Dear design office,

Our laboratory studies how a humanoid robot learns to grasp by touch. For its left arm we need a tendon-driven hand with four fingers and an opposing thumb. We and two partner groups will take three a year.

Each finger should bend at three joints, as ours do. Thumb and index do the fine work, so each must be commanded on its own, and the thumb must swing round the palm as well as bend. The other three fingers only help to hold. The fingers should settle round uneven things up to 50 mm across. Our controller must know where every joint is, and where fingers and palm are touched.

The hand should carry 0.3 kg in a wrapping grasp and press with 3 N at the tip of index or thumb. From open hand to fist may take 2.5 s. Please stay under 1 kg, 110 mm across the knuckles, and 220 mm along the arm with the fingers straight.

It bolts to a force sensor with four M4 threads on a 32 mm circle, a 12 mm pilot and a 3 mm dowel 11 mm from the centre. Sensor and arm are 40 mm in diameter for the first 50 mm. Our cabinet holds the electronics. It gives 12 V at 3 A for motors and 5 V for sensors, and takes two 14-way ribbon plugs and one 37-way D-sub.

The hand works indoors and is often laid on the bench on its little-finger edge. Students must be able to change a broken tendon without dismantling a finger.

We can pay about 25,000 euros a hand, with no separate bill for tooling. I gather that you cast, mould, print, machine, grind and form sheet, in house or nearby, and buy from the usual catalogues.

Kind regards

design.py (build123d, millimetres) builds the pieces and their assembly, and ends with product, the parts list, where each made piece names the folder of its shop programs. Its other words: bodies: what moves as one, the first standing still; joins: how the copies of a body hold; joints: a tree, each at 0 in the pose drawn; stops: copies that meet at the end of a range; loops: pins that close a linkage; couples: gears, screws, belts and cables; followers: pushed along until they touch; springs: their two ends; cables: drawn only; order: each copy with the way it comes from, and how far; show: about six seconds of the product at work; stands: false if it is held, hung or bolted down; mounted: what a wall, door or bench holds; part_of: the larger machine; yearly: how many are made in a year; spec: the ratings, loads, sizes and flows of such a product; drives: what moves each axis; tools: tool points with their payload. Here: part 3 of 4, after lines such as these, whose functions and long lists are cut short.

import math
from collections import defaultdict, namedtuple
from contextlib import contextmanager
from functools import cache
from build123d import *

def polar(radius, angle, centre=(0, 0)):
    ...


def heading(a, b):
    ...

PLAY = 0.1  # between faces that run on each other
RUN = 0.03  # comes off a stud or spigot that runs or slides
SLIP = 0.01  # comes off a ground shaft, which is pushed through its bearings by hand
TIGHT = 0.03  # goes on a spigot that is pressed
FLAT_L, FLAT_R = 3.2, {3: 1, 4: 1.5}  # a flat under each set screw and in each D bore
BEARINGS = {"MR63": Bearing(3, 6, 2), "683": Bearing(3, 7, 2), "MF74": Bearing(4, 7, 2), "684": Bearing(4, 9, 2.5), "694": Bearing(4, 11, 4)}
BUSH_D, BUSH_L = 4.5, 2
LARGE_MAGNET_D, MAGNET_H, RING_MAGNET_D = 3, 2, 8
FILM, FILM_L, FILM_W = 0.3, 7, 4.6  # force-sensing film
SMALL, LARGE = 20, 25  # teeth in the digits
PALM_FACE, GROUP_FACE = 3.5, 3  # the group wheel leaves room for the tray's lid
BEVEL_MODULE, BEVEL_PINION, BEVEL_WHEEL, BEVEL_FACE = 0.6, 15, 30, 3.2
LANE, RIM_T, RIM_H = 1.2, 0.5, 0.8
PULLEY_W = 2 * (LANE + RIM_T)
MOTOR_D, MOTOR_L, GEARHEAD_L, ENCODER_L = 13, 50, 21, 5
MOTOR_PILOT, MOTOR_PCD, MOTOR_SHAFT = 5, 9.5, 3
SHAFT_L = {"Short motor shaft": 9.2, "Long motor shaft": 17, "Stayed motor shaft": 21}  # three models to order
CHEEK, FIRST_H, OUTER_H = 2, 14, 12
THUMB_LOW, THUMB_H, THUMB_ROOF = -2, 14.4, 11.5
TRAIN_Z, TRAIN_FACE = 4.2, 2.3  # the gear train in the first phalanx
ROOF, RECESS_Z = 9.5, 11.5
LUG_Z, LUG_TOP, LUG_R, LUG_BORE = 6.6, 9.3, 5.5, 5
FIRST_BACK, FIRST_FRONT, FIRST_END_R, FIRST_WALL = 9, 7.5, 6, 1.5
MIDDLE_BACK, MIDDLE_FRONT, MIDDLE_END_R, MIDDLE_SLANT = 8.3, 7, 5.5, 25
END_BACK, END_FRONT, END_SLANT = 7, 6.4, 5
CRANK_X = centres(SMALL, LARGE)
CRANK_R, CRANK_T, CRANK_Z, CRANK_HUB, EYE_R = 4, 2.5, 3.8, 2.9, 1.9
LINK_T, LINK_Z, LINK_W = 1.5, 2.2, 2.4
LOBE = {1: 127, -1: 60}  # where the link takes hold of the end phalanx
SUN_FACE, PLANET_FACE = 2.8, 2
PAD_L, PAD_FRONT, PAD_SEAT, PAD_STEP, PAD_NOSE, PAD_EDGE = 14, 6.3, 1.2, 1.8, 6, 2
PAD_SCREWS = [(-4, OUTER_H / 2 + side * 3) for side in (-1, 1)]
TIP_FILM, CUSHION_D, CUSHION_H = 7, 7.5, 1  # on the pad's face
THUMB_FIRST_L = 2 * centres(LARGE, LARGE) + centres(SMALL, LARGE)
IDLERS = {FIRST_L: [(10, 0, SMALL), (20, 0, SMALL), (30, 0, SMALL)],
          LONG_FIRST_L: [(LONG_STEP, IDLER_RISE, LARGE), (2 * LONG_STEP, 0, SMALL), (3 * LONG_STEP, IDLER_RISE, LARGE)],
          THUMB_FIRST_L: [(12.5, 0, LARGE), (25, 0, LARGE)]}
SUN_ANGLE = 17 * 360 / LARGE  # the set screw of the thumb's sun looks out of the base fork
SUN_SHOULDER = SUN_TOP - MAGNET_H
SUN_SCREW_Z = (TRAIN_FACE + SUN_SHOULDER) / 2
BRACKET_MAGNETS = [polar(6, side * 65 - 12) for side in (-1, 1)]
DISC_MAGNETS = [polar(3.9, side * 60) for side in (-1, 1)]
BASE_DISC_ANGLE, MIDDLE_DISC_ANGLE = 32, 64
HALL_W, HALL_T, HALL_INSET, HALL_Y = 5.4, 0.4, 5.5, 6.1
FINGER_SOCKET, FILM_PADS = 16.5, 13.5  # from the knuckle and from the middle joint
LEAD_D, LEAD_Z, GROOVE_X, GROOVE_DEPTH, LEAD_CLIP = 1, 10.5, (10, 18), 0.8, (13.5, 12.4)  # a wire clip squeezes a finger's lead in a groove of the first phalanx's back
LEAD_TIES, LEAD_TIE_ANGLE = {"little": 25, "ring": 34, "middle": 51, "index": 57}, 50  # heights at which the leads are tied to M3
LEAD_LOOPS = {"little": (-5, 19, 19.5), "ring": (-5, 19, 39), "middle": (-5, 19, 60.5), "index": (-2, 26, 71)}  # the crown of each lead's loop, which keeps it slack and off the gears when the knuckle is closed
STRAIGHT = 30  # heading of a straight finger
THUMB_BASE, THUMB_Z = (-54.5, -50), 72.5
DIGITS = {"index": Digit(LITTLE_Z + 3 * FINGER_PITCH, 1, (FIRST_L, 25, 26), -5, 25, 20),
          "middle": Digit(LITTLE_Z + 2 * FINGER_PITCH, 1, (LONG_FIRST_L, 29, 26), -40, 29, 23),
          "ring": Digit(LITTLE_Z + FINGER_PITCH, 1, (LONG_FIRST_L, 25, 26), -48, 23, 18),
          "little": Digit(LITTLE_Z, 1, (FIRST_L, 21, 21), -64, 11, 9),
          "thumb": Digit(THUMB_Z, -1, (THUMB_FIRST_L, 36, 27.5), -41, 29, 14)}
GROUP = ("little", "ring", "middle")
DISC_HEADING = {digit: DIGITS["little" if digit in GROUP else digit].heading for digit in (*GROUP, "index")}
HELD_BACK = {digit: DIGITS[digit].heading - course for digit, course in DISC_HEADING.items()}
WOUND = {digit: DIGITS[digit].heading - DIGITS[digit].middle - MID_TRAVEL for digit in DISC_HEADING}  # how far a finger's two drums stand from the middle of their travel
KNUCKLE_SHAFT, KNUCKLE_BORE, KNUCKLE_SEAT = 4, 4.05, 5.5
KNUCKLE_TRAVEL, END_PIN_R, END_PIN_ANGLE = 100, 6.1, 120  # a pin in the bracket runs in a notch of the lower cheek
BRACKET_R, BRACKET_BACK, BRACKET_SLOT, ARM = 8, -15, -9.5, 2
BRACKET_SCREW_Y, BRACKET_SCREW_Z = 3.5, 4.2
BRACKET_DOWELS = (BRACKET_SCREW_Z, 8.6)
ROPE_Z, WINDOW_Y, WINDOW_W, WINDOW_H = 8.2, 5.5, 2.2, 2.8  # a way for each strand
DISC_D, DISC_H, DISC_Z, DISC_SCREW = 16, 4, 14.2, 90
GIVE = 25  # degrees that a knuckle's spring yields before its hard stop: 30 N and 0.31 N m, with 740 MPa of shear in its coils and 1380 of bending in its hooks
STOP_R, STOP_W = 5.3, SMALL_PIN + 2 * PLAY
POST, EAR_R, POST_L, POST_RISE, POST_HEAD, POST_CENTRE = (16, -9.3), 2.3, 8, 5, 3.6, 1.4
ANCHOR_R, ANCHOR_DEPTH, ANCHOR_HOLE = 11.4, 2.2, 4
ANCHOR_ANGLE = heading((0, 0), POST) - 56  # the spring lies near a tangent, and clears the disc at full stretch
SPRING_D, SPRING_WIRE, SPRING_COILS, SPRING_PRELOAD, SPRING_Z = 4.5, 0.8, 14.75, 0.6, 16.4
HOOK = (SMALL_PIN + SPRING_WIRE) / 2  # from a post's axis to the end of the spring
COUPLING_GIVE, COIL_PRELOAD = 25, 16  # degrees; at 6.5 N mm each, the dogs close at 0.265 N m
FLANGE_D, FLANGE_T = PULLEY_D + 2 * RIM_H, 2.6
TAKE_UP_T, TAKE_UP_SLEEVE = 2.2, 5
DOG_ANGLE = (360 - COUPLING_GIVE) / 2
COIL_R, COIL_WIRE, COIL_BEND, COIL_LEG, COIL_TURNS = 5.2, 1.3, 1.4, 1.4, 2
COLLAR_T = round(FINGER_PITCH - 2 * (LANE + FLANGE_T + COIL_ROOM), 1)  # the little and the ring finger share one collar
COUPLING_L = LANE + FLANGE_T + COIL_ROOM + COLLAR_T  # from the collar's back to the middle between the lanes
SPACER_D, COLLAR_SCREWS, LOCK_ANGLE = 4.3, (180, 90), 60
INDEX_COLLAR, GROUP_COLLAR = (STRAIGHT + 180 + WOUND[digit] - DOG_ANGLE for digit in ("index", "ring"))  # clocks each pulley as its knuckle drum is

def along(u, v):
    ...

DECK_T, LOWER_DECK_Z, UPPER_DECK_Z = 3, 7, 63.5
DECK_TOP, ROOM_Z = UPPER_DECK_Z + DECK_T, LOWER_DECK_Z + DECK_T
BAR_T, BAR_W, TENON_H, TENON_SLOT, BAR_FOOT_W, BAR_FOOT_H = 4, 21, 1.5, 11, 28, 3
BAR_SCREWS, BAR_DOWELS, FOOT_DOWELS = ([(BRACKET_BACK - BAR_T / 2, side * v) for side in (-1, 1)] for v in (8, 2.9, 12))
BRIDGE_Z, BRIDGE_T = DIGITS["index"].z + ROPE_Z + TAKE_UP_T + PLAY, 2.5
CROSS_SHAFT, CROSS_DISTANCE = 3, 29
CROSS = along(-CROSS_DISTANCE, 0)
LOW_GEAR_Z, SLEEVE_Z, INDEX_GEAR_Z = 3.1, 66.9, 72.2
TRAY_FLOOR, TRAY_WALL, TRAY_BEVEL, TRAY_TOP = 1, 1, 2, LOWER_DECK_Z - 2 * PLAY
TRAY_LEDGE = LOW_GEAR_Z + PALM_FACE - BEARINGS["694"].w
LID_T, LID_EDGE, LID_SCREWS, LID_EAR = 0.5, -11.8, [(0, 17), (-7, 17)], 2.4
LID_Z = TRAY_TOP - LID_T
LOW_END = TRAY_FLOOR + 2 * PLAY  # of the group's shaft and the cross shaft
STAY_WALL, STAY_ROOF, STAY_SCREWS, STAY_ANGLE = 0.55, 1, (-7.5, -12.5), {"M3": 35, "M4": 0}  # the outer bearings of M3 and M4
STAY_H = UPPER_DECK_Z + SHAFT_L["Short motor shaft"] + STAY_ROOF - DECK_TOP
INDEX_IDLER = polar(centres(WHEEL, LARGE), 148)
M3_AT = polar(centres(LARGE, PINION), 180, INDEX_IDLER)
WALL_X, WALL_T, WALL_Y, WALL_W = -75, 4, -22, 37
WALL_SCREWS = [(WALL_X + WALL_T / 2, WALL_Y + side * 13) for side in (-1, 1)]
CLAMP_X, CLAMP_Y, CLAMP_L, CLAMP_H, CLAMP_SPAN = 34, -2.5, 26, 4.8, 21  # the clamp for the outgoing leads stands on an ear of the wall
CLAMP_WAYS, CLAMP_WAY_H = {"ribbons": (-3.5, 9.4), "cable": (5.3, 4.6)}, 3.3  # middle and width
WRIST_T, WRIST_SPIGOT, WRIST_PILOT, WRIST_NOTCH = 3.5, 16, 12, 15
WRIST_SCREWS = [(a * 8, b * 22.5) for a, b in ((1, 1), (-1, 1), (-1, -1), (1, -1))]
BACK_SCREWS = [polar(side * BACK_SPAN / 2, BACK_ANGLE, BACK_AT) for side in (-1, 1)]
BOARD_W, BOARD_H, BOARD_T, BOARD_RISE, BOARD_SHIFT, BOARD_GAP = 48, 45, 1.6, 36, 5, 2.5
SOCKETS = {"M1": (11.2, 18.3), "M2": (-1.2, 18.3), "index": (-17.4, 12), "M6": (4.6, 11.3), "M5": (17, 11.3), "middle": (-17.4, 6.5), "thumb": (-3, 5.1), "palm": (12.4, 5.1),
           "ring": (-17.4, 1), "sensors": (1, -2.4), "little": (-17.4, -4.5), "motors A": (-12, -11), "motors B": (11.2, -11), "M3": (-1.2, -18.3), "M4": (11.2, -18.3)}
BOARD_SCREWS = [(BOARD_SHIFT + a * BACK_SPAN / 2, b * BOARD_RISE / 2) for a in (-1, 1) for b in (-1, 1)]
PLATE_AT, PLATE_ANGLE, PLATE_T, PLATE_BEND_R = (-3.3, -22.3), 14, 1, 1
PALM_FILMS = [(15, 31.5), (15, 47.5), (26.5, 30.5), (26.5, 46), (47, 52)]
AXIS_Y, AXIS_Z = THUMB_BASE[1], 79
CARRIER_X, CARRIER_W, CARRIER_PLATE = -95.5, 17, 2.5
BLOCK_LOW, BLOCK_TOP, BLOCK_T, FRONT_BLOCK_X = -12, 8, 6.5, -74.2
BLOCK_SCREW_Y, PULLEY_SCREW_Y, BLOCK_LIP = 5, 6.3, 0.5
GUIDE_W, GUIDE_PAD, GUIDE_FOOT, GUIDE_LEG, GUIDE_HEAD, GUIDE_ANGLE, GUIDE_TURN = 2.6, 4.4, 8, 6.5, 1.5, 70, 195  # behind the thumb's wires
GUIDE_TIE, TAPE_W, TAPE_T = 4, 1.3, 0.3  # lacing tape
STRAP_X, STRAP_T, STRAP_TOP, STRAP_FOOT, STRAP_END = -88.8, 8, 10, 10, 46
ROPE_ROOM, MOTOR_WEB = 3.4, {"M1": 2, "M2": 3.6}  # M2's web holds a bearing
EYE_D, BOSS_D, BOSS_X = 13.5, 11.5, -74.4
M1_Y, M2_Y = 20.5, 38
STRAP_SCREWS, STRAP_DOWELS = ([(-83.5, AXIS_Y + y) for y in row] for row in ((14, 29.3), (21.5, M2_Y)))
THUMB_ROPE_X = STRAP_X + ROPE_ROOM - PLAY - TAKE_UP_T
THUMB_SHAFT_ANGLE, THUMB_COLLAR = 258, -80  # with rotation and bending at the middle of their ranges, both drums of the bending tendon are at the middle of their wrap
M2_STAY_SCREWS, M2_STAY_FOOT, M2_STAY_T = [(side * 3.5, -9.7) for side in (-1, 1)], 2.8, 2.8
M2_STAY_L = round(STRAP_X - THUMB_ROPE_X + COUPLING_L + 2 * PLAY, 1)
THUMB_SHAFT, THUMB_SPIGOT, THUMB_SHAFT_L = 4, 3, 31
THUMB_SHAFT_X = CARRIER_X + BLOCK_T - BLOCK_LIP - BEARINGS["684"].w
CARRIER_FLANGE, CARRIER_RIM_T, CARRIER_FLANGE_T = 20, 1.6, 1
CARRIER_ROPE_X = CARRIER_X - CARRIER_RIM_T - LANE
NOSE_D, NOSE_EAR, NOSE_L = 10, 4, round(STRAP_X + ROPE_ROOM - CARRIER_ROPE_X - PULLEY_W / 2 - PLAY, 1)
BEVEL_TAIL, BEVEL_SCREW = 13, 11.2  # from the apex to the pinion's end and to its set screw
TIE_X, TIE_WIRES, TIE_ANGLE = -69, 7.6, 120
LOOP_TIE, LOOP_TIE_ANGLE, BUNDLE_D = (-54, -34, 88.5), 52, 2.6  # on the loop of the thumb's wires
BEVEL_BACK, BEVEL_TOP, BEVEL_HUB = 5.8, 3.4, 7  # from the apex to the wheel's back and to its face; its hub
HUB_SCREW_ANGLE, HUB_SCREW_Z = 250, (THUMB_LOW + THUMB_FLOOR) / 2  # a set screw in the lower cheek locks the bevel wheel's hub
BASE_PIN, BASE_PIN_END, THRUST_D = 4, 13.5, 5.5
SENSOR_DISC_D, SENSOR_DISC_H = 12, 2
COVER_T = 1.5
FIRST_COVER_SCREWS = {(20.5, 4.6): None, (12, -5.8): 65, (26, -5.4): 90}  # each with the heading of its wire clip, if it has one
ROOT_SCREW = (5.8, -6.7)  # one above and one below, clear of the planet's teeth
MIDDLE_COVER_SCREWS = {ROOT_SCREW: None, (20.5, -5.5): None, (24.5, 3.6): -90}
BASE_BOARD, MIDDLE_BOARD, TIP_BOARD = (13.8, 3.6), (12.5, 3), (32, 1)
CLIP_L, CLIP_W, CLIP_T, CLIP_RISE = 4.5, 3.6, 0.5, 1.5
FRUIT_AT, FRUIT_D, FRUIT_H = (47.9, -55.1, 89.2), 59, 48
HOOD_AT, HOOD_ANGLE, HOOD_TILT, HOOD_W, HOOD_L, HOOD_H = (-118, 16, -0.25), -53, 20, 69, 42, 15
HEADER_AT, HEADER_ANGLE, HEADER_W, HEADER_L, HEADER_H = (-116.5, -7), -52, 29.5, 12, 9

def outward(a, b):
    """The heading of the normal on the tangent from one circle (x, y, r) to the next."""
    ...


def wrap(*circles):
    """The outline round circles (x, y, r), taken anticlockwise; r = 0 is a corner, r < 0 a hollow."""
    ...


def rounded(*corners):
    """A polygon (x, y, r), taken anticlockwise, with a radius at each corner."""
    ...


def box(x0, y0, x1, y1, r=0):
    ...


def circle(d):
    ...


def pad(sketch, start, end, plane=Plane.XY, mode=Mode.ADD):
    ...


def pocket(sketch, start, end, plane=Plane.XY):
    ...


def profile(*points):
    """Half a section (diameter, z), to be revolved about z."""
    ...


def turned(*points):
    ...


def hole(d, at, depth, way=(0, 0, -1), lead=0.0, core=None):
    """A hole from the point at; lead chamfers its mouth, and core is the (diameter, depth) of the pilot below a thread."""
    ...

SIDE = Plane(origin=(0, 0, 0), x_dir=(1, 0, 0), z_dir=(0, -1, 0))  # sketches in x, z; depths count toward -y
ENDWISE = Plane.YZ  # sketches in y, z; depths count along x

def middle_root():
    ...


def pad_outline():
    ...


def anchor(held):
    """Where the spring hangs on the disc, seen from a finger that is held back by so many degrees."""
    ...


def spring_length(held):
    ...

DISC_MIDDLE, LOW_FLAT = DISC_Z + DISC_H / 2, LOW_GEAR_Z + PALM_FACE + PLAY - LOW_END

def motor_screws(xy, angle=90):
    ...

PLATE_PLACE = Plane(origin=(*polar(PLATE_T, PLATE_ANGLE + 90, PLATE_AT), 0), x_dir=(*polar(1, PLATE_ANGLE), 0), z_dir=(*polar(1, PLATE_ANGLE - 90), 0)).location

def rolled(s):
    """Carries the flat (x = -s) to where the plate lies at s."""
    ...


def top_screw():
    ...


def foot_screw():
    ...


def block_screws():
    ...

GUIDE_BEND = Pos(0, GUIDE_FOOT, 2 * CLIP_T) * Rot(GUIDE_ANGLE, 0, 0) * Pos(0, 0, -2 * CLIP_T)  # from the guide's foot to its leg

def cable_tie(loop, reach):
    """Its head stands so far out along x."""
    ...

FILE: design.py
def make_guide_tie():
    """Round the guide's leg, whose back is at x = 0, and the wires in front of it."""
    edge = GUIDE_W / 2
    loop = lambda out: wrap((0, -edge, out), (0, edge, out), (-CLIP_T - BUNDLE_D / 2, 0, BUNDLE_D / 2 + out))
    with BuildPart() as part:
        pad(loop(TAPE_T) - loop(0), -TAPE_W / 2, TAPE_W / 2)
    return part.part


def make_loop_tie():
    return cable_tie(lambda out: circle(BUNDLE_D + 2 * out), BUNDLE_D / 2)


def make_connector_hood():
    """A 37-way D-sub plug in its hood; the plug's face is y = 0, and its jack screws are 63.5 apart."""
    half, middle = HOOD_W / 2, HOOD_H / 2
    side_line = [(half, 0, 1), (half, 10, 2), (half - 6, 10, 0.5), (half - 6, 15, 4), (half - 11, 34, 4), (9, HOOD_L - 3, 1), (9, HOOD_L, 1)]
    with BuildPart() as part:
        pad(rounded(*side_line, *[(-x, y, r) for x, y, r in side_line[::-1]]), 0, HOOD_H)
        chamfer([e for e in part.edges() if e.bounding_box().size.Z < 0.01], 0.8)
        pocket(box(-15, 13, 15, 21, 0.5), HOOD_H - 0.6, HOOD_H)
        pad(rounded((-26, middle - 4, 2), (26, middle - 4, 2), (27.5, middle + 4, 2), (-27.5, middle + 4, 2)), 0, 5, SIDE)
        pocket(rounded((-25.5, middle - 3.5, 1.6), (25.5, middle - 3.5, 1.6), (26.9, middle + 3.5, 1.6), (-26.9, middle + 3.5, 1.6)), 1, 5, SIDE)
        with Locations(Pos(0, -2.8, middle + 4)):
            with GridLocations(4, 1, 12, 1):
                Cylinder(0.8, 0.6)
        for side in (-1, 1):
            pad(Pos(side * 31.75, middle + 2) * circle(5.2), -14, -10, SIDE)
            hole(5.6, (side * 17, 27, HOOD_H), 1.6)
            pad(Pos(side * 17, 27) * circle(4.6), HOOD_H - 1.6, HOOD_H - 0.1)
            pocket(box(side * 17 - 2.4, 26.6, side * 17 + 2.4, 27.4), HOOD_H - 0.9, HOOD_H)
    return part.part


def make_ribbon_header():
    """A 14-way latching header, 2.54 mm pitch; its mouth looks to -y."""
    half, middle = HEADER_W / 2, HEADER_H / 2
    with BuildPart() as part:
        pad(box(-half, -HEADER_L, half, 0, 0.5), 0, HEADER_H)
        pad(box(-half - 6.5, -6, half + 6.5, 0, 0.5), 1.5, HEADER_H)
        pocket(box(3.2 - half, 1.3, half - 3.2, HEADER_H - 1.3), 5, HEADER_L, SIDE)
        pocket(box(-2.2, -HEADER_L, 2.2, -6), middle, HEADER_H)
        with Locations(SIDE.location * Pos(0, middle, 8)):
            with GridLocations(2.54, 2.54, 7, 2):
                Box(0.64, 0.64, 6)
        for side in (-1, 1):
            pad(Pos(side * (half + 2), 0) * box(-1, 1 - HEADER_L, 1, -6), 2.5, HEADER_H - 1.5)
    return part.part


def make_mandarin():
    a, c = FRUIT_D / 2, FRUIT_H / 2
    with BuildPart() as part:
        with BuildSketch(Plane.XZ):
            Ellipse(a, c)
            split(bisect_by=Plane.YZ)
        revolve(axis=Axis.Z)
        revolve(profile((0, c - 1.4), (12, c), (0, c)), Axis.Z, mode=Mode.SUBTRACT)
        turned((0, c - 2), (5, c - 2), (5, c - 0.6), (2, c - 0.2), (2, c + 0.5), (0, c + 0.5))
        pocket(pad_outline(), 0, c, Plane(Pos(*FRUIT_AT).inverse() * pad_frame("thumb")))
        pocket(wrap((0, 0, CUSHION_D / 2), (0, -c, CUSHION_D / 2)), 0, FILM + CUSHION_H, Plane(Pos(*FRUIT_AT).inverse() * film_frame("index")))
    return part.part


# ================================================================ Where each copy sits, what it moves with, and how it goes in
AT, BODIES, STEPS = defaultdict(list), defaultdict(list), [[]]
JOINS, JOINTS, STOPS, LOOPS, COUPLES, FOLLOWERS, SPRINGS, CABLES = ([] for _ in range(8))
AHEAD, BEHIND, ACROSS, UP, DOWN = (1, 0, 0), (-1, 0, 0), (0, 1, 0), (0, 0, 1), (0, 0, -1)
WORLD, FLIP, TRAVEL = Location(), Rot(180, 0, 0), 220
Gear = namedtuple("Gear", "copy joint centre teeth phase")


def point(place, *at):
    return [round(v, 3) for v in (place * Pos(*at)).position]


def direction(place, way):
    return [round(v, 5) for v in (place * Pos(*way)).position - place.position]


def facing(at, way):
    return Plane(origin=at, z_dir=way).location


def turn(angle):
    return Rot(0, 0, angle)


def put(piece, place, body="palm", way=UP, **step):
    """Adds a copy, and the step that brings it in from that way, in its own axes."""
    AT[piece].append(place)
    copy = f"{piece}-{len(AT[piece])}"
    BODIES[body].append(copy)
    STEPS[-1].append({"put": [copy], **(step or {"from": direction(place, way), "travel": TRAVEL})})
    return copy


def fix(piece, place, body, to, how="press", way=UP, **step):
    copy = put(piece, place, body, way, **step)
    JOINS.append([copy, to, how])
    return copy


def together():
    """The last two copies are one bought unit."""
    last = STEPS[-1].pop()
    STEPS[-1][-1]["put"] += last["put"]


@contextmanager
def ready(name):
    """What is put meanwhile is built aside, and waits on the bench."""
    STEPS.append([])
    yield
    steps = STEPS.pop()
    STEPS[-1].append({"group": name, "steps": steps})


def bring(name, place=WORLD, way=UP, **step):
    STEPS[-1].append({"put": ["@" + name], **(step or {"from": direction(place, way), "travel": TRAVEL})})


@contextmanager
def aside(name, place=WORLD, way=UP, **step):
    """What is put meanwhile is built aside, and goes in as one."""
    with ready(name):
        yield
    bring(name, place, way, **step)


def hinge(name, on, place, way=DOWN, **more):
    """The body that it moves has its name."""
    JOINTS.append({"name": name, "type": "hinge", "on": on, "moves": name, "at": point(place), "axis": direction(place, way), **more})
    return name


def meshed(other, centre, teeth):
    """The angle at which a gear's teeth lie in the gaps of the other."""
    line = heading(other.centre, centre)
    return (line + 180 + 180 / teeth + (line - other.phase) * other.teeth / teeth) % (360 / teeth)


def follows(follower, driver, sense=-1):
    COUPLES.append({"follows": follower.joint, "drive": driver.joint, "ratio": sense * driver.teeth / follower.teeth, "between": [follower.copy, driver.copy]})


def roped(follower, driver, pulleys, rope):
    COUPLES.append({"follows": follower, "drive": driver, "between": pulleys, "belt": rope})


def set_screw(size, place, angle, z, tip, body, kind="Set screw"):
    """Its tip bears so far from the axis."""
    put(f"{kind} {size}", place * facing((*polar(tip + float(size.split("x")[1]), angle), z), (*polar(1, angle), 0)), body)


def bearing(kind, place, body, housing, shaft_body, way=UP, **step):
    fix(kind + " outer ring", place, body, housing, "glue", way, **step)
    put(kind + " inner ring", place, shaft_body)
    together()


def gearmotor(name, place, shaft, flat, way=UP):
    """The flat of its shaft looks to that angle."""
    case = put("Gearmotor", place, way=DOWN)
    MOTORS[name] = [case, put(shaft, place * turn(flat), hinge(name, "palm", place, way))]
    together()


def face_screws(place, wall, piece="Motor screw"):
    for xy in motor_screws((0, 0), 0):
        put(piece, place * Pos(*xy, wall))


def lock_screw(name, side):
    pulley_at, hand = TAKE_UPS[name]
    set_screw("M2x3", pulley_at, side * hand * LOCK_ANGLE, LANE + FLANGE_T / 2, (TAKE_UP_SLEEVE - RUN) / 2, name + " pulley", "Cup set screw")

def coupling(name, place, hand, shaft_body):
    """The pulley of a spring coupling with its take-up drum and its far set screw, still loose, and the spring, which holds its dog against the collar's; gives a step for each."""
    pulley_at = place * Pos(0, 0, COUPLING_L) * turn(hand * DOG_ANGLE) * FLIP
    give = hinge(name + " pulley", shaft_body, place, (0, 0, hand), range=[0, COUPLING_GIVE])
    leg_r = math.hypot(COIL_R, COIL_BEND)

    def spring(way):
        copy = put("Right torsion spring" if hand > 0 else "Left torsion spring", place * Pos(0, 0, COLLAR_T), shaft_body, way)
        SPRINGS.append({"copy": copy, "from": [shaft_body, point(place, leg_r, 0, COLLAR_T - COIL_LEG)], "to": [give, point(pulley_at, leg_r, 0, LANE + FLANGE_T - COIL_LEG)]})

    def pulley(way):
        with aside(name + " pulley with its take-up drum", pulley_at, way):
            copy = put("Spring pulley", pulley_at, give)
            put("Take-up drum", pulley_at, give, DOWN)
            lock_screw(name, 1)
        return copy

    TAKE_UPS[name] = pulley_at, hand
    return spring, pulley


def tensioned(name, piece, place):
    """Each strand is hooked into one drum, wound, and hooked into the other; then both are drawn taut and the near set screw locks the take-up drum.
    The digit is then moved until the far one comes round to the key, and both are tightened to 0.12 N m."""
    rope = put(piece, place, in_place="wound")
    lock_screw(name, -1)
    return rope


def collar_on(piece, place, shaft_d, body, way):
    copy = put(piece, place, body, way)
    for angle, tip in zip(COLLAR_SCREWS, (FLAT_R[3], shaft_d / 2)):
        set_screw("M2x3", place, angle, COLLAR_T / 2, tip, body)
    return copy


def dogs(name, pulley, collar):
    STOPS.extend({"joint": name + " pulley", "at": at, "between": [pulley, collar]} for at in (0, COUPLING_GIVE))


def frames(digit):
    z, back, lengths, course, middle, tip = DIGITS[digit]
    first = Pos(*(THUMB_BASE if back < 0 else (0, 0)), z) * turn(course)
    second = first * Pos(lengths[0], 0, 0) * turn(-back * middle)
    return first, second, second * Pos(lengths[1], 0, 0) * turn(-back * tip)


def pad_frame(digit):
    return frames(digit)[2] * Pos(DIGITS[digit].lengths[2], 0, 0) * (WORLD if DIGITS[digit].back > 0 else Pos(0, 0, OUTER_H) * FLIP)


def film_frame(digit):
    """In the middle of the pad's flat face."""
    return pad_frame(digit) * Pos(-(PAD_L + PAD_NOSE) / 2, -PAD_FRONT, OUTER_H / 2) * SIDE.location


def train(digit):
    """Centre, teeth and angle of each gear in a first phalanx, from the base to the middle joint."""
    lengths, back = DIGITS[digit].lengths, DIGITS[digit].back
    gears = [Gear(None, None, (0, 0), SMALL, 0) if back > 0 else Gear(None, None, (0, 0), LARGE, -DIGITS[digit].heading)]
    for x, y, teeth in IDLERS[lengths[0]] + [(lengths[0], 0, SMALL)]:
        gears.append(Gear(None, None, (x, y), teeth, meshed(gears[-1], (x, y), teeth)))
    return gears


def gear_at(gear, z):
    return Pos(*gear.centre, z) * turn(gear.phase)


def film(place, back, x, y, slant, body, to, z):
    if not body.startswith("little"):
        fix("Touch film", place * Pos(x, back * y, z) * turn(back * slant) * Rot(90 * back, 0, 0), body, to, "glue")


def fingertip(digit, names):
    """The end phalanx with its pad, link and crank. Pins and gears are pressed in a jig that holds the digit straight, with a slip gauge under the tongue and the crank."""
    back, tip = DIGITS[digit].back, DIGITS[digit].tip
    _, second, third = frames(digit)
    body, crank_at = digit + " tip", second * Pos(CRANK_X, 0, 0) * turn(LOBE[back] - back * tip)
    end = put(names.end, third, body)
    pad_at = pad_frame(digit)
    tip_pad = put("Tip pad", pad_at, body, (0, -1, 0))
    PADS[digit] = tip_pad, point(pad_at, -PAD_L / 2, -PAD_FRONT, OUTER_H / 2)
    for x, z in PAD_SCREWS:
        put("Pad screw", pad_at * facing((x, END_BACK, z), ACROSS), body)
    fix("Tip cushion", film_frame(digit) * Pos(0, 0, FILM), body, fix("Tip film", film_frame(digit), body, tip_pad, "glue"), "glue")
    eye, lobe = crank_at * Pos(CRANK_R, 0, LINK_Z), third * Pos(*polar(CRANK_R, LOBE[back]), LINK_Z)
    fix("Dowel 2x4", lobe, body, end)
    put(names.link, second * Pos(*polar(CRANK_R, LOBE[back] - back * tip, (CRANK_X, 0)), LINK_Z), hinge(digit + " link", hinge(digit + " crank", digit + " middle", crank_at, (0, 0, -back)), eye), DOWN)
    with aside(digit + " crank with its pin"):
        crank = put("Crank", crank_at * Pos(0, 0, CRANK_Z), digit + " crank")
        fix("Dowel 2x4", eye, digit + " crank", crank)
    LOOPS.append({"between": [digit + " link", body], "at": point(lobe), "axis": list(UP)})
    return end, crank


def outer_links(digit, names, wheel):
    """The middle phalanx with the fingertip in it; gives its two gears."""
    back, lengths = DIGITS[digit].back, DIGITS[digit].lengths
    first, second, third = frames(digit)
    body, (low, top) = digit + " middle", (0, OUTER_H) if back > 0 else (THUMB_LOW, THUMB_H)
    hinge(digit + " tip", body, third, (0, 0, -back))
    phalanx = put(names.middle, second, body)
    joint_wheel = fix("Joint wheel", first * gear_at(wheel, TRAIN_Z), body, phalanx, way=DOWN)
    for x, z in ((CRANK_X, OUTER_H), (lengths[1], top)):
        fix("Bush", second * Pos(x, 0, low), body, phalanx, way=DOWN)
        fix("Bush", second * Pos(x, 0, z - BUSH_L), body, phalanx)
    if back > 0:
        fix("Ring magnet", second * Pos(0, 0, TRAIN_Z - MAGNET_H), body, joint_wheel, "glue", DOWN)
    root = middle_root()[0]
    slant = outward(root, (lengths[1], 0, MIDDLE_END_R)) + 90
    film(second, back, *polar(FILM_L / 2 + 0.5, slant, root), slant, body, phalanx, OUTER_H / 2 if back > 0 else (LUG_Z + OUTER_H) / 2)
    with aside(digit + " fingertip", second, AHEAD):
        end, crank = fingertip(digit, names)
    if back > 0:
        fix("Dowel 3x12", third, digit + " tip", end)
    else:
        pin = fix("Dowel 3x18", third * Pos(0, 0, top + COVER_T - PLAY - 18), digit + " tip", end)
        fix("Tip magnet", third * Pos(0, 0, top + PLAY), digit + " tip", pin, "glue")
    length = 14 if back > 0 else 16
    crank_pin = fix(f"Dowel 3x{length}", second * Pos(CRANK_X, 0, OUTER_H + PLAY + PLANET_FACE - length), digit + " crank", crank)
    planet = Gear(None, digit + " crank", (CRANK_X, 0), LARGE, meshed(Gear(None, None, (0, 0), SMALL, back * DIGITS[digit].middle), (CRANK_X, 0), LARGE))
    planet = planet._replace(copy=fix("Planet gear", second * gear_at(planet, OUTER_H + PLAY), planet.joint, crank_pin))
    return phalanx, wheel._replace(copy=joint_wheel, joint=body), planet


def phalanges(digit, names, phalanx, body):
    """Fills a first phalanx with its idlers and hangs the outer links on it; gives the gears of the train."""
    back, length = DIGITS[digit].back, DIGITS[digit].lengths[0]
    first, gears = frames(digit)[0], train(digit)
    for k in range(1, len(gears) - 1):
        joint = hinge(f"{digit} idler {k}", body, first * Pos(*gears[k].centre), (0, 0, -back))
        copy = put("Small idler" if gears[k].teeth == SMALL else "Large idler", first * gear_at(gears[k], TRAIN_Z), joint, **{"from": direction(first, AHEAD), "travel": TRAVEL})
        gears[k] = gears[k]._replace(copy=copy, joint=joint)
    for k, idler in enumerate(gears[1:-1]):
        if back < 0:
            fix("Dowel 2x16", first * Pos(*idler.centre, THUMB_H - 16.2), body, phalanx)
        else:
            fix("Idler pin" if k == 1 else "Dowel 2x14", first * Pos(*idler.centre, FIRST_H if k == 1 else 0), body, phalanx)
    film(first, back, length / 2, -FIRST_FRONT, 0, body, phalanx, FIRST_H / 2 if back > 0 else (ROOF + THUMB_H) / 2)
    with aside(digit + " outer links", first, AHEAD):
        middle, gears[-1], planet = outer_links(digit, names, gears[-1])
    pin = fix("Dowel 3x14" if back > 0 else "Dowel 3x20", first * Pos(length, 0, 0 if back > 0 else THUMB_LOW), body, phalanx)
    sun = fix("Sun gear", first * Pos(length, 0, RECESS_Z + PLAY), body, pin)
    follows(planet, Gear(sun, digit + " middle", None, SMALL, 0), 1)
    return gears, middle, pin


def finger(digit, shaft_body, free_wheel, end_pin):
    """Built on the bench, with the knuckle disc hung on its spring and the lead clipped to its back."""
    names, length, held = NAMES[digit], DIGITS[digit].lengths[0], HELD_BACK[digit]
    first, second, _ = frames(digit)
    body = hinge(digit + " first", shaft_body, first, range=[held - GIVE, held])
    hinge(digit + " middle", body, second, **({"range": RANGES[digit + " middle"]} if digit + " middle" in RANGES else {}))
    with ready(digit + " finger"):
        phalanx = put(names.first, first, body)
        for z, way in ((0, DOWN), (FIRST_H - CHEEK, UP)):
            fix("Knuckle bush", first * Pos(0, 0, z), body, phalanx, way=way)
        fix(names.board, first * Pos(length / 2, HALL_Y, ROOF) * FLIP, body, phalanx, "glue", (0, -1, 0))
        gears, _, _ = phalanges(digit, names, phalanx, body)
        stop, _ = (fix("Dowel 2x4", first * Pos(x, 0, FIRST_H - CHEEK + PLAY), body, phalanx) for x in (-STOP_R, STOP_R))
        disc = put("Knuckle disc", first * Pos(0, 0, DISC_Z) * turn(-held), shaft_body)
        spring_at = first * Plane((*anchor(held), SPRING_Z), UP, (*polar(1, heading(anchor(held), POST)), 0)).location * Pos(0, 0, -HOOK)
        spring = put(names.spring, spring_at, shaft_body, AHEAD)
        fix("Spring post", first * facing((*polar(DISC_D / 2 - ANCHOR_DEPTH + POST_L, ANCHOR_ANGLE - held), SPRING_Z), (*anchor(held), 0)), shaft_body, disc)
        fix("Spring post", first * Pos(*POST, FIRST_H + POST_RISE), body, phalanx)
        clip_at = first * Plane((LEAD_CLIP[0], FIRST_BACK, LEAD_CLIP[1]), DOWN, ACROSS).location
        put("Wire clip", clip_at, body)
        put("Clip screw", clip_at * Pos(0, 0, CLIP_T), body)
    SPRINGS.append({"copy": spring, "from": [shaft_body, point(spring_at)], "to": [body, point(spring_at, 0, 0, spring_length(held))]})
    STOPS.extend({"joint": body, "at": at, "between": [stop, disc]} for at in (held - GIVE, held))
    FOLLOWERS.append({"joint": body, "between": [stop, disc], "toward": 1})
    if not held:
        STOPS.extend({"joint": shaft_body, "at": at, "between": [phalanx, end_pin]} for at in RANGES[shaft_body])
    gears[0] = gears[0]._replace(copy=free_wheel, joint=hinge(digit + " free wheel", body, first))
    chain = gears[::-1] if digit + " middle" in RANGES else gears
    for driver, follower in zip(chain, chain[1:]):
        follows(follower, driver)


def knuckle(digit):
    return Pos(0, 0, DIGITS[digit].z) * turn(STRAIGHT)


def bracket(digit):
    """Dowelled and screwed tight, still without its bearings; gives its end stop."""
    place, low, top = knuckle(digit), CHEEK + PLAY, FIRST_H - CHEEK - PLAY
    with aside(digit + " bracket", place, AHEAD):
        copy = BRACKETS[digit] = put("Knuckle bracket", place)
        for xy in BRACKET_MAGNETS:
            fix("Large magnet", place * Pos(*xy, low), "palm", copy, "glue", DOWN)
            fix("Large magnet", place * Pos(*xy, top - MAGNET_H), "palm", copy, "glue")
        end_pin = fix("Dowel 2x4", place * Pos(*polar(END_PIN_R, END_PIN_ANGLE), PLAY), "palm", copy, way=DOWN)
        for z in BRACKET_DOWELS:
            fix("Dowel 2x6", place * facing((BRACKET_BACK + 3, 0, z), BEHIND), "palm", copy)
    for side in (-1, 1):
        put("Cap screw M2x8", place * facing((BRACKET_BACK - BAR_T, side * BRACKET_SCREW_Y, BRACKET_SCREW_Z), BEHIND))
    return end_pin


def free_wheel(digit):
    body = digit + " free wheel"
    with ready(body + " on its drum"):
        DRUMS[digit] = put("Knuckle drum", knuckle(digit) * turn(WOUND[digit]), body)
        return fix("Free wheel", frames(digit)[0] * Pos(0, 0, TRAIN_Z), body, DRUMS[digit], way=DOWN)


def hang(digits, shaft_body, end_pins):
    """Drums and fingers are made ready first. The bearings then go in with a slow retaining compound, and the drums, the fingers and the shaft follow at once:
    the bond cures on the shaft, which lines all the bearings up."""
    for digit in digits:
        finger(digit, shaft_body, free_wheel(digit), end_pins[digit])
    for digit in digits:
        for arm in (knuckle(digit) * Pos(0, 0, CHEEK + PLAY + ARM) * FLIP, knuckle(digit) * Pos(0, 0, FIRST_H - CHEEK - PLAY - ARM)):
            bearing("MF74", arm, "palm", BRACKETS[digit], shaft_body, path=[direction(arm, (0, 0, ARM + 1)), direction(arm, (TRAVEL, 0, 0))])
    for digit in digits:
        bring(digit + " free wheel on its drum", knuckle(digit), AHEAD)
        bring(digit + " finger", frames(digit)[0], (*polar(1, 10), 0))


def palm_train(phase, *stations):
    """Centre, teeth and angle of gears that mesh one after the other."""
    gears = [Gear(None, *stations[0], phase)]
    for joint, centre, teeth in stations[1:]:
        gears.append(Gear(None, joint, centre, teeth, meshed(gears[-1], centre, teeth)))
    return {gear.joint: gear for gear in gears}


def fitted(joint, copy):
    GEARS[joint] = GEARS[joint]._replace(copy=copy)
    return copy


def deck_motor(name, face, gear_z, angle=90):
    sense = 1 if gear_z > face else -1
    place = Pos(*GEARS[name].centre, face) * turn(angle) * (WORLD if sense > 0 else FLIP)
    gearmotor(name, place, "Short motor shaft", sense * (GEARS[name].phase - angle), (0, 0, -sense))
    face_screws(place, DECK_T)
    fitted(name, fix("Pinion", gear_at(GEARS[name], gear_z), name, MOTORS[name][1], "glue", (0, 0, sense)))


def pinion_stay(name):
    place = Pos(*GEARS[name].centre, DECK_TOP) * turn(STAY_ANGLE[name])
    with aside(name + " stay with its bearing"):
        stay = put("Pinion stay", place)
        bearing("MR63", place * Pos(0, 0, STAY_H - STAY_ROOF - BEARINGS["MR63"].w), "palm", stay, name, DOWN)
    for x in STAY_SCREWS:
        put("Countersunk screw M2x10", place * Pos(x, 0, STAY_H))


def idler_hinge(name, z):
    return hinge(name, "palm", Pos(*GEARS[name].centre, z))


def gear_tray(lower, group_shaft):
    """The lid, the gears under the lower deck, and the tray that shuts them in."""
    idlers = ("idler A", "idler B", "idler C")
    put("Tray lid", Pos(0, 0, LID_Z), way=DOWN)
    fitted("group knuckles", fix("Group wheel", gear_at(GEARS["group knuckles"], LOW_GEAR_Z), "group knuckles", group_shaft, "glue", DOWN))
    for name in idlers:
        fix("Idler stud", Pos(*GEARS[name].centre, LOWER_DECK_Z) * FLIP, "palm", lower)
        with aside(name + " with its bearing", WORLD, DOWN):
            idler = fitted(name, put("Palm idler", gear_at(GEARS[name], LOW_GEAR_Z), idler_hinge(name, LOW_GEAR_Z)))
            bearing("694", Pos(*GEARS[name].centre, TRAY_LEDGE), name, idler, "palm")
    with aside("gear tray with its bearings", WORLD, DOWN):
        tray = put("Gear tray", WORLD)
        for name in ("M5", "M6"):
            bearing("683", Pos(*GEARS[name].centre, ROOM_Z - SHAFT_L["Short motor shaft"]), "palm", tray, name)
    for name in idlers:
        put("Countersunk screw M2x6", Pos(*GEARS[name].centre, 0) * FLIP)
    for xy in LID_SCREWS:
        put("Lid screw", Pos(*xy, TRAY_TOP))


def cross_shaft():
    """With the couplings of the three grouped fingers; gives their pulleys."""
    cross_at, body, pulleys = gear_at(GEARS["cross shaft"], 0), "cross shaft", {}
    shaft = put("Cross shaft", cross_at * Pos(0, 0, LOW_END), body, DOWN)
    fitted(body, fix("Cross wheel", cross_at * Pos(0, 0, LOW_GEAR_Z), body, shaft, "glue", DOWN))
    put("Short spacer", Pos(*CROSS, LOWER_DECK_Z + BEARINGS["683"].w), body)
    rope_at = {digit: Pos(*CROSS, DIGITS[digit].z + ROPE_Z) * turn(GROUP_COLLAR) for digit in GROUP}
    spring, pulley = coupling("little", rope_at["little"] * Pos(0, 0, COUPLING_L) * FLIP, -1, body)
    pulleys["little"] = pulley(UP)
    spring(DOWN)
    for digit, piece in (("ring", "Double collar"), ("middle", "Spring collar")):
        place = rope_at[digit] * Pos(0, 0, -COUPLING_L)
        collar_copy = collar_on(piece, place, CROSS_SHAFT - SLIP, body, UP)
        spring, pulley = coupling(digit, place, 1, body)
        spring(UP)
        pulleys[digit] = pulley(DOWN)
        dogs(digit, pulleys[digit], collar_copy)
        if digit == "ring":
            dogs("little", pulleys["little"], collar_copy)
            put("Long spacer", rope_at[digit] * Pos(0, 0, TAKE_UP_T + PLAY), body)
    return pulleys


def palm():
    """Frame, motors and shafts, with the four fingers."""
    lower = put("Lower deck", Pos(0, 0, LOWER_DECK_Z))
    for shaft in ("index knuckle", "group knuckles"):
        hinge(shaft, "palm", WORLD, range=RANGES[shaft])
    for shaft in ("cross shaft", "index sleeve"):
        hinge(shaft, "palm", Pos(*CROSS, ROOM_Z))
    bearing("683", Pos(*CROSS, LOWER_DECK_Z), "palm", lower, "cross shaft", DOWN)
    for motor in ("M5", "M6"):
        deck_motor(motor, ROOM_Z, LOW_GEAR_Z)
    for uv in FOOT_DOWELS:
        fix("Dowel 2x6", Pos(*along(*uv), LOWER_DECK_Z), "palm", lower, way=DOWN)
    with aside("knuckle row with its fingers"):
        put("Knuckle bar", turn(STRAIGHT))
        end_pins = {digit: bracket(digit) for digit in GROUP}
        hang(GROUP, "group knuckles", end_pins)
        group_shaft = put("Group shaft", gear_at(GEARS["group knuckles"], LOW_END), "group knuckles", DOWN)
    put("Wrist wall", WRIST, way=ACROSS)
    for xy in BACK_SCREWS:
        put("Back post", Pos(*xy, 0) * BACK_PLANE, way=ACROSS)
    for xy in [along(*uv) for uv in BAR_SCREWS] + WALL_SCREWS + BACK_SCREWS:
        put("Countersunk screw M2x8", Pos(*xy, LOWER_DECK_Z) * FLIP)
    pulleys = cross_shaft()

    with aside("upper deck with its motors"):
        upper = put("Upper deck", Pos(0, 0, UPPER_DECK_Z))
        for uv in BAR_DOWELS:
            fix("Dowel 2x10", Pos(*along(*uv), UPPER_DECK_Z + DECK_T / 2 - 5), "palm", upper)
        for xy in STRAP_DOWELS:
            fix("Dowel 2x6", Pos(*xy, UPPER_DECK_Z), "palm", upper)
        bearing("683", Pos(*CROSS, DECK_TOP - BEARINGS["683"].w), "palm", upper, "cross shaft")
        for motor in ("M4", "M3"):
            deck_motor(motor, UPPER_DECK_Z, SLEEVE_Z, 90 + STAY_ANGLE[motor])
            pinion_stay(motor)
    for xy in WALL_SCREWS + BACK_SCREWS:
        put("Countersunk screw M2x8", Pos(*xy, DECK_TOP))
    sleeve_wheel = fitted("index sleeve", put("Sleeve wheel", gear_at(GEARS["index sleeve"], SLEEVE_Z), "index sleeve"))
    spring, pulley = coupling("index", Pos(*CROSS, DIGITS["index"].z + ROPE_Z - COUPLING_L) * turn(INDEX_COLLAR), 1, "index sleeve")
    spring(UP)
    pulleys["index"] = pulley(DOWN)
    dogs("index", pulleys["index"], sleeve_wheel)
    with aside("index idler on its stud"):
        fix("Index stud", Pos(*INDEX_IDLER, DECK_TOP), "palm", upper)
        fitted("index idler", put("Index idler", gear_at(GEARS["index idler"], SLEEVE_Z), idler_hinge("index idler", SLEEVE_Z), DOWN))
    with aside("index post with its bracket"):
        put("Index post", turn(STRAIGHT))
        end_pins["index"] = bracket("index")
    with aside("bridge with its bush"):
        bridge = put("Bridge", Pos(0, 0, BRIDGE_Z))
        fix("Cap bush", Pos(*CROSS, BRIDGE_Z + BRIDGE_T), "palm", bridge)
        for uv in BAR_DOWELS:
            fix("Dowel 2x6", Pos(*along(*uv), BRIDGE_Z + BRIDGE_T - 6), "palm", bridge)
    for uv in BAR_SCREWS:
        put("Cap screw M2x30", Pos(*along(*uv), BRIDGE_Z + BRIDGE_T))

    hang(["index"], "index knuckle", end_pins)
    index_at = gear_at(GEARS["index knuckle"], INDEX_GEAR_Z)
    fitted("index knuckle", put("Shaft wheel", index_at, "index knuckle", **{"from": [*polar(1, heading(INDEX_IDLER, (0, 0))), 0], "travel": TRAVEL}))
    put("Index shaft", index_at, "index knuckle")
    set_screw("M1.6x4", index_at, 0, PALM_FACE / 2, FLAT_R[KNUCKLE_SHAFT], "index knuckle")
    for digit in end_pins:
        z = DIGITS[digit].z
        set_screw("M2.5x6", Pos(0, 0, z) * turn(DISC_HEADING[digit]), DISC_SCREW, DISC_MIDDLE, FLAT_R[KNUCKLE_SHAFT], "index knuckle" if digit == "index" else "group knuckles")
        rope, pair = tensioned(digit, "Finger tendon", Pos(0, 0, z + ROPE_Z) * turn(STRAIGHT + 180)), [pulleys[digit], DRUMS[digit]]
        if digit + " middle" in RANGES:
            roped("index sleeve" if digit == "index" else "cross shaft", digit + " free wheel", pair, rope)
        else:
            roped(digit + " free wheel", "cross shaft", pair[::-1], rope)
    gear_tray(lower, group_shaft)
    for gears in PALM_TRAINS:
        joints = list(gears)
        for driver, follower in zip(joints, joints[1:]):
            follows(GEARS[follower], GEARS[driver])


def cover_screw(place, clip, body):
    """With a wire clip under its head, if that has a heading."""
    if clip is not None:
        put("Clip spacer", place, body)
        put("Wire clip", place * Pos(0, 0, CLIP_RISE) * turn(clip), body)
        place *= Pos(0, 0, CLIP_RISE + CLIP_T)
    put("Cover screw", place, body)


def thumb_cover(piece, place, screws, boards, body):
    cover_at = place * Pos(0, 0, THUMB_H)
    copy = put(piece, cover_at, body)
    for xy in boards:
        fix("Thumb board", cover_at * Pos(*xy, COVER_T), body, copy, "glue")
    for xy, clip in screws.items():
        cover_screw(cover_at * Pos(*xy, COVER_T), clip, body)


def sensor_disc(place, body, pin):
    disc = fix("Sensor disc", place, body, pin)
    for xy in DISC_MAGNETS:
        fix("Large magnet", place * Pos(*xy, SENSOR_DISC_H - MAGNET_H), body, disc, "glue")


def thumb_digit():
    """Gives the bevel wheel. The sun lies on the thrust bush until the base pin slides through."""
    first, second, _ = frames("thumb")
    body = hinge("thumb base", "thumb rotation", first, UP, range=RANGES["thumb base"])
    hinge("thumb middle", body, second, UP)
    phalanx = put("Thumb first phalanx", first, body)
    with aside("bevel wheel with its bushes", path=[[0, 0, -BLOCK_LOW - BEVEL_BACK], [v * 40 for v in direction(first, BEHIND)]]):
        wheel = fix("Bevel wheel", Pos(*THUMB_BASE, AXIS_Z), body, phalanx)
        fix("Bush", Pos(*THUMB_BASE, AXIS_Z + BLOCK_LOW + PLAY), body, wheel, way=DOWN)
        fix("Thrust bush", Pos(*THUMB_BASE, AXIS_Z - BEVEL_TOP), body, wheel)
    set_screw("M1.6x4", first, HUB_SCREW_ANGLE, HUB_SCREW_Z, (BEVEL_HUB + TIGHT) / 2, body)
    fix("Knuckle bush", first * Pos(0, 0, THUMB_H - CHEEK), body, phalanx)
    gears, _, pin = phalanges("thumb", NAMES["thumb"], phalanx, body)
    with aside("thumb sun with its magnet", first, BEHIND):
        sun = put("Thumb sun", SUN_AT, "thumb rotation")
        fix("Base magnet", SUN_AT * Pos(0, 0, SUN_SHOULDER), "thumb rotation", sun, "glue")
    gears[0] = gears[0]._replace(copy=sun, joint=body)
    for k, (driver, follower) in enumerate(zip(gears, gears[1:])):
        follows(follower, driver, -1 if k else 1)
    thumb_cover("First cover", first, FIRST_COVER_SCREWS, [BASE_BOARD], body)
    thumb_cover("Middle cover", second, MIDDLE_COVER_SCREWS, [MIDDLE_BOARD, TIP_BOARD], "thumb middle")
    cover_screw(second * Pos(*ROOT_SCREW, THUMB_LOW) * FLIP, 90, "thumb middle")
    sensor_disc(first * Pos(THUMB_FIRST_L, 0, THUMB_H + COVER_T + PLAY) * turn(MIDDLE_DISC_ANGLE), body, pin)
    return wheel


def endwise(x, y=0):
    """On a line along the thumb's rotation axis, with z toward the fingers."""
    return Pos(x, AXIS_Y + y, AXIS_Z) * ENDWISE.location


def thumb_unit():
    """Strap, motors, carrier and thumb."""
    axis, web = Pos(0, AXIS_Y, AXIS_Z), STRAP_X + ROPE_ROOM
    carrier = hinge("thumb rotation", "palm", endwise(STRAP_X), DOWN, range=RANGES["thumb rotation"])
    shaft_body = hinge("thumb shaft", carrier, endwise(STRAP_X), UP)
    strap = put("Thumb strap", axis)
    bearing("694", endwise(web), "palm", strap, shaft_body, DOWN)
    bearing("684", endwise(BOSS_X - BEARINGS["684"].w), "palm", strap, shaft_body)
    webs = {name: endwise(web, y) * FLIP for name, y in (("M1", M1_Y), ("M2", M2_Y))}
    for name, shaft, flat in (("M1", "Long motor shaft", -90), ("M2", "Stayed motor shaft", 180 - THUMB_COLLAR)):
        gearmotor(name, webs[name] * Pos(0, 0, -MOTOR_WEB[name]), shaft, flat, DOWN)
    face_screws(webs["M2"], 0, "Web screw")
    bearing("MR63", endwise(web, M2_Y), "palm", strap, "M2", DOWN)
    with aside("motor nose with its bush", webs["M1"]):
        nose = put("Motor nose", webs["M1"])
        fix("Bush", webs["M1"] * Pos(0, 0, NOSE_L - BUSH_L), "palm", nose)
    face_screws(webs["M1"], NOSE_L, "Nose screw")
    clocked = turn(THUMB_SHAFT_ANGLE)
    pulley_at, pinion_at = endwise(web - PLAY) * clocked * FLIP, endwise(THUMB_BASE[0]) * clocked
    shaft_pulley = put("Shaft pulley", pulley_at, shaft_body)
    for x, way in ((CARRIER_X, DOWN), (FRONT_BLOCK_X, UP)):
        with aside(f"carrier block at {x}", endwise(x), way):
            block = put("Carrier block", endwise(x), carrier)
            bearing("684", endwise(x + THUMB_SHAFT_X - CARRIER_X), carrier, block, shaft_body, DOWN)
    put("Thumb shaft", endwise(THUMB_SHAFT_X) * clocked, shaft_body)
    set_screw("M1.6x4", pulley_at, 0, PULLEY_W / 2, FLAT_R[THUMB_SHAFT], shaft_body)
    pinion = put("Bevel pinion", pinion_at, shaft_body)
    set_screw("M2x2", pinion_at, 0, -BEVEL_SCREW, FLAT_R[THUMB_SPIGOT], shaft_body)
    with aside("thumb", WORLD, AHEAD):
        wheel = thumb_digit()
    follows(Gear(pinion, shaft_body, None, BEVEL_PINION, 0), Gear(wheel, "thumb base", None, BEVEL_WHEEL, 0))
    under, over = axis * Pos(0, 0, BLOCK_LOW) * FLIP, axis * Pos(0, 0, BLOCK_TOP)
    STOPS.append({"joint": carrier, "at": 0, "between": [put("Carrier bottom", under, carrier), "Upper deck-1"]})
    for xy in block_screws():
        put("Countersunk screw M2x6", under * Pos(*xy, CARRIER_PLATE), carrier)
    with aside("carrier top with the base pin"):
        pin = fix("Base pin", Pos(*THUMB_BASE, AXIS_Z) * turn(SUN_ANGLE), carrier, put("Carrier top", over, carrier))
        sensor_disc(over * Pos(THUMB_BASE[0], 0, CARRIER_PLATE + PLAY) * turn(DIGITS["thumb"].heading + BASE_DISC_ANGLE), carrier, pin)
    for xy in block_screws():
        put("Countersunk screw M2x6", over * Pos(*xy, CARRIER_PLATE), carrier)
    set_screw("M2x2", SUN_AT, 0, SUN_SCREW_Z, FLAT_R[BASE_PIN], carrier)
    guide = put("Wire guide", GUIDE_AT, carrier)
    put("Guide screw", GUIDE_AT * Pos(0, 0, CLIP_T), carrier)

    collar_at = endwise(THUMB_ROPE_X - COUPLING_L, M2_Y) * turn(THUMB_COLLAR)
    spring, pulley = coupling("thumb", collar_at, 1, "M2")
    spring_pulley = pulley(UP)
    spring(DOWN)
    dogs("thumb", spring_pulley, collar_on("Spring collar", collar_at, MOTOR_SHAFT, "M2", DOWN))
    stay_at = endwise(STRAP_X, M2_Y) * Rot(0, 180, 0)
    with aside("coupling stay with its bearing", stay_at):
        bearing("MR63", stay_at * Pos(0, 0, M2_STAY_L), "palm", put("Coupling stay", stay_at), "M2", DOWN)
    for xy in M2_STAY_SCREWS:
        put("Countersunk screw M2x20", stay_at * Pos(*xy, M2_STAY_L + M2_STAY_T))
    roped("M2", shaft_body, [spring_pulley, shaft_pulley], tensioned("thumb", "Thumb tendon", endwise(THUMB_ROPE_X, M2_Y) * turn(180)))
    motor_pulley = fix("Motor pulley", endwise(CARRIER_ROPE_X - PULLEY_W / 2, M1_Y) * turn(90), "M1", MOTORS["M1"][1], "glue", DOWN)
    halves = endwise(CARRIER_ROPE_X) * turn(180)
    carrier_pulley = put("Carrier pulley", halves, carrier, DOWN)
    for side in (-1, 1):
        put("Countersunk screw M2x8", halves * Pos(side * PULLEY_SCREW_Y, 0, 0) * FLIP, carrier)
    put("Carrier take-up", halves, carrier, DOWN)
    roped("M1", carrier, [motor_pulley, carrier_pulley], put("Carrier tendon", endwise(CARRIER_ROPE_X, M1_Y) * turn(180), in_place="wound"))
    put("Countersunk screw M3x8", halves * Pos(0, 0, -LANE - CARRIER_FLANGE_T) * FLIP, carrier)
    fix("Cable tie", endwise(TIE_X, M2_Y) * turn(TIE_ANGLE), "palm", MOTORS["M2"][0], "tie", in_place="tied")
    fix("Guide tie", GUIDE_AT * GUIDE_BEND * Plane((0, GUIDE_TIE, 0), DOWN, ACROSS).location, carrier, guide, "tie", in_place="tied")
    put("Loop tie", Pos(*LOOP_TIE) * turn(LOOP_TIE_ANGLE) * Rot(0, -90, 0), in_place="tied")

def covers_and_leads():
    with aside("palm plate with its films", PLATE_PLACE):
        plate = put("Palm plate", PLATE_PLACE)
        for s, z in PALM_FILMS:
            fix("Touch film", PLATE_PLACE * rolled(s) * Pos(-s, z, PLATE_T) * turn(90), "palm", plate, "glue")
    for place in (top_screw(), foot_screw()):
        put("Plate screw", place)
    with aside("thumb unit"):
        thumb_unit()
    for xy in STRAP_SCREWS:
        put("Countersunk screw M3x8", Pos(*xy, UPPER_DECK_Z) * FLIP)
    put("Wrist adapter", WRIST, way=DOWN)
    for xy in WRIST_SCREWS:
        put("Countersunk screw M3x8", WRIST * Pos(*xy, -WRIST_T) * FLIP)
    for xy in BOARD_SCREWS:
        put("Board spacer", BOARD * Pos(*xy, -BOARD_GAP))
    put("Junction board", BOARD, **{"from": list(ACROSS), "travel": TRAVEL})
    for xy in BOARD_SCREWS:
        put("Cap screw M2x8", BOARD * Pos(*xy, BOARD_T))
    for z in LEAD_TIES.values():
        fix("Lead tie", Pos(*M3_AT, z) * turn(LEAD_TIE_ANGLE), "palm", MOTORS["M3"][0], "tie", in_place="tied")
    put("Lead clamp", CLAMP, way=AHEAD)
    for side in (-1, 1):
        put("Cap screw M2x8", CLAMP * facing((CLAMP_H, side * CLAMP_SPAN / 2, WALL_T / 2), AHEAD))
    put("Connector hood", HOOD, **{"from": list(BEHIND), "travel": TRAVEL})
    for k in range(2):
        put("Ribbon header", HEADER * Pos(0, 0, k * HEADER_H), way=(0, -1, 0))
    put("Mandarin", Pos(*FRUIT_AT), "fruit")
    JOINTS.append({"name": "fruit", "type": "slide", "on": "palm", "moves": "fruit", "at": list(FRUIT_AT), "axis": list(UP), "range": [0, 100], "loose": True})


def on(body, place, *points):
    return [(body, (place * Pos(*at)).position) for at in points]


def fixed(*points):
    return on("palm", WORLD, *points)


def socket(name, *approach):
    """The end of a lead: by those points of the junction board to its plug."""
    return on("palm", BOARD, *approach, (*SOCKETS[name], BOARD_T + 5), (*SOCKETS[name], BOARD_T))


def cable(d, finish, route, cores=1, across=None, twist_from=0):
    """A lead, or the cores of a ribbon: level side by side, or across one way at its start and another at its end; finish may name each core's."""
    spots = [at for _, at in route]
    runs = [(b - a).normalized() for a, b in zip(spots, spots[1:])]
    ways = [runs[0]] + [(a + b).normalized() for a, b in zip(runs, runs[1:])] + [runs[-1]]
    sides = [Vector(across[0]) * (len(route) - 1 - k) + Vector(across[1]) * max(k - twist_from, 0) if across else way.cross(Vector(UP)) for k, way in enumerate(ways)]
    for core in range(cores):
        shift = (core - (cores - 1) / 2) * (d + 0.05)
        through = [[body, [round(v, 2) for v in (at + (side - way * side.dot(way)).normalized() * shift if shift else at)], [round(v, 3) for v in way]]
                   for (body, at), way, side in zip(route, ways, sides)]
        CABLES.append({"d": d, "finish": finish if isinstance(finish, str) else finish[core], "through": through})


def tip_tail(digit, out):
    """From the edge of a tip's film, round the edge of the pad, to so far beside it."""
    x, y = -(PAD_L + PAD_NOSE) / 2, -PAD_FRONT - FILM / 2
    return on(digit + " tip", pad_frame(digit), (x, y, (OUTER_H - TIP_FILM) / 2), (x - 0.2, y + 0.3, 0.5), (x - 1.5, y + 2.5, -out))


def clamped(way, height, shift=0):
    """Through the lead clamp, toward the wrist."""
    return on("palm", CLAMP, *[(height, CLAMP_WAYS[way][0] + shift, z) for z in (WALL_T + 1.5, WALL_T / 2, -2.5)])


def finger_leads(digit):
    """The films' tails cross the joints on their axes, under the finger. The board's lead is held by a clip on the phalanx and a tie on M3, and flexes in a loop between them."""
    (length, middle_length, _), z = DIGITS[digit].lengths, DIGITS[digit].z
    first, second, third = frames(digit)
    root, middle, tip = digit + " first", digit + " middle", digit + " tip"
    home = on(root, first, (length - 9, 8.5, -1.2), (length - 10, 10.5, 1.5), (length - 12, 9.8, 5.5), (length - FILM_PADS, 7.5, ROOF - HALL_T))
    joint = on(middle, second, (8, -1, -1)) + on(root, first, (length - 1, 0, -1))
    tail = tip_tail(digit, 0.8) + on(tip, third, (4, 0, -1))
    cable(TAIL, DARK, tail + on(middle, second, (middle_length - 4, 0, -1)) + joint + home)
    if digit != "little":
        cable(TAIL, DARK, on(middle, second, (14, -6.9, 3.7), (13.5, -7.1, 0.3), (12, -4.5, -1)) + joint + home)
        cable(TAIL, DARK, on(root, first, (length / 2, -7.7, 4.7), (length / 2, -7.9, 0.3), (length / 2 + 1, -5, -1)) + home)
    (x, y), tie, way = SOCKETS[digit], LEAD_TIES[digit], math.copysign(1, LEAD_TIES[digit] - z - LEAD_Z)
    plug = on(root, first, (FINGER_SOCKET, 7.5, ROOF - HALL_T - 0.6), (FINGER_SOCKET + 2.5, 10, ROOF - 0.8), (FINGER_SOCKET + 2, 10, LEAD_Z))
    clipped = on(root, first, *[(LEAD_CLIP[0] + u, FIRST_BACK - GROOVE_DEPTH / 2, LEAD_Z) for u in (2.5, 0, -2.5)], (6.5, 11, LEAD_Z), (1, 14.5, LEAD_Z))
    beside = lambda out, rise: (*polar(MOTOR_D / 2 + out, LEAD_TIE_ANGLE, M3_AT), tie + way * rise)
    loop = fixed(LEAD_LOOPS[digit], beside(3, -5), beside(LEAD_D / 2, -1.7), beside(LEAD_D / 2, 0), beside(LEAD_D / 2, 1.7), beside(3.5, 3.5))
    cable(LEAD_D, DARK, plug + clipped + loop + socket(digit, (-BOARD_W / 2 - 3, (tie + way * 4 - BOARD.position.Z + y) / 2, 6), (x - 3.5, y, 10.5)))


def thumb_leads():
    """Four wires a board (5 V, Hall, ground, film): along the covers under the clips, in a slack bow round the base joint, up the guide, and in a loop over M1 to the ties on the back motor."""
    first, second, third = frames("thumb")
    length, level, top = DIGITS["thumb"].lengths[1], THUMB_H + COVER_T + CLIP_RISE / 2, THUMB_H + COVER_T + HALL_T
    outer = on("thumb middle", second, (TIP_BOARD[0] + 3, TIP_BOARD[1], top), (31, 0.7, top + 2), (26.5, 0.2, level), (22.5, 0, level), (17, -1.5, level))
    over = on("thumb middle", second, (7, -1.5, level + 2.1)) + on("thumb base", first, (THUMB_FIRST_L - 1, -1, level + 2.6), (31, -1.8, level + 2.2), (27.7, -1.9, level), (23, -1.9, level))
    near = on("thumb base", first, (16.5, -2.5, level), (12, -1.7, level), (8.5, -3.5, level + 1.6))
    ties = [(TIE_X + x, *polar(TIE_WIRES, TIE_ANGLE, (AXIS_Y + M2_Y, AXIS_Z))) for x in (12, 1, -1)]
    guided = on("thumb rotation", GUIDE_AT * GUIDE_BEND, *[(0, y, CLIP_T + BUNDLE_D / 2) for y in (GUIDE_TIE - 1.5, GUIDE_TIE, GUIDE_LEG)])
    bow = on("thumb rotation", WORLD, (-52, -62, 93.5), (-55, -62.5, 93.5), (-57.5, -57.5, 92), (-59.5, -57, 92))  # pays out as the thumb bends; the last clip passes under it
    loop = bow + guided + fixed((-59.5, -48, 97.5), (-57.5, -40, 93.5), LOOP_TIE, (-47, -25, 87.5), (-49, -17.5, 86.5))
    home = loop + fixed(*ties, (-75.5, -13, 87.6), (-77, -4, 85), (-74, 3.5, 73)) + socket("thumb", (14, 23, 9), (2, 15, 11))
    leads = [(outer[:2], outer[2:] + over + near), (on("thumb middle", second, (*MIDDLE_BOARD, top), (9, 1.5, level + 1.8)), over[1:] + near),
             (on("thumb base", first, (*BASE_BOARD, top), (11, 1, level + 1.8)), near[2:])]
    for layer, (start, run) in enumerate(leads):
        shared = [(body, at + Vector(0, 0, (1 - layer) * (WIRE + 0.05))) for body, at in (run + home)[:-1]]
        cable(WIRE, (RED, BLUE, DARK, BLUE), start + shared + home[-1:], 4)
    tail = tip_tail("thumb", 3) + on("thumb tip", third, (7, 2, level))
    cable(TAIL, DARK, tail + on("thumb middle", second, (length + 3, 1.5, top + 0.8), (TIP_BOARD[0] + 3.5, 1.5, top)))
    cable(TAIL, DARK, on("thumb middle", second, (14, 6.9, 11.6), (14, 7.4, 15), (14, 6.5, top + 0.6), (14, 4.5, top)))
    cable(TAIL, DARK, on("thumb base", first, (17, 7.7, 14.2), (17, 8, 16), (16.5, 7, top + 0.7), (16, 5.3, top)))
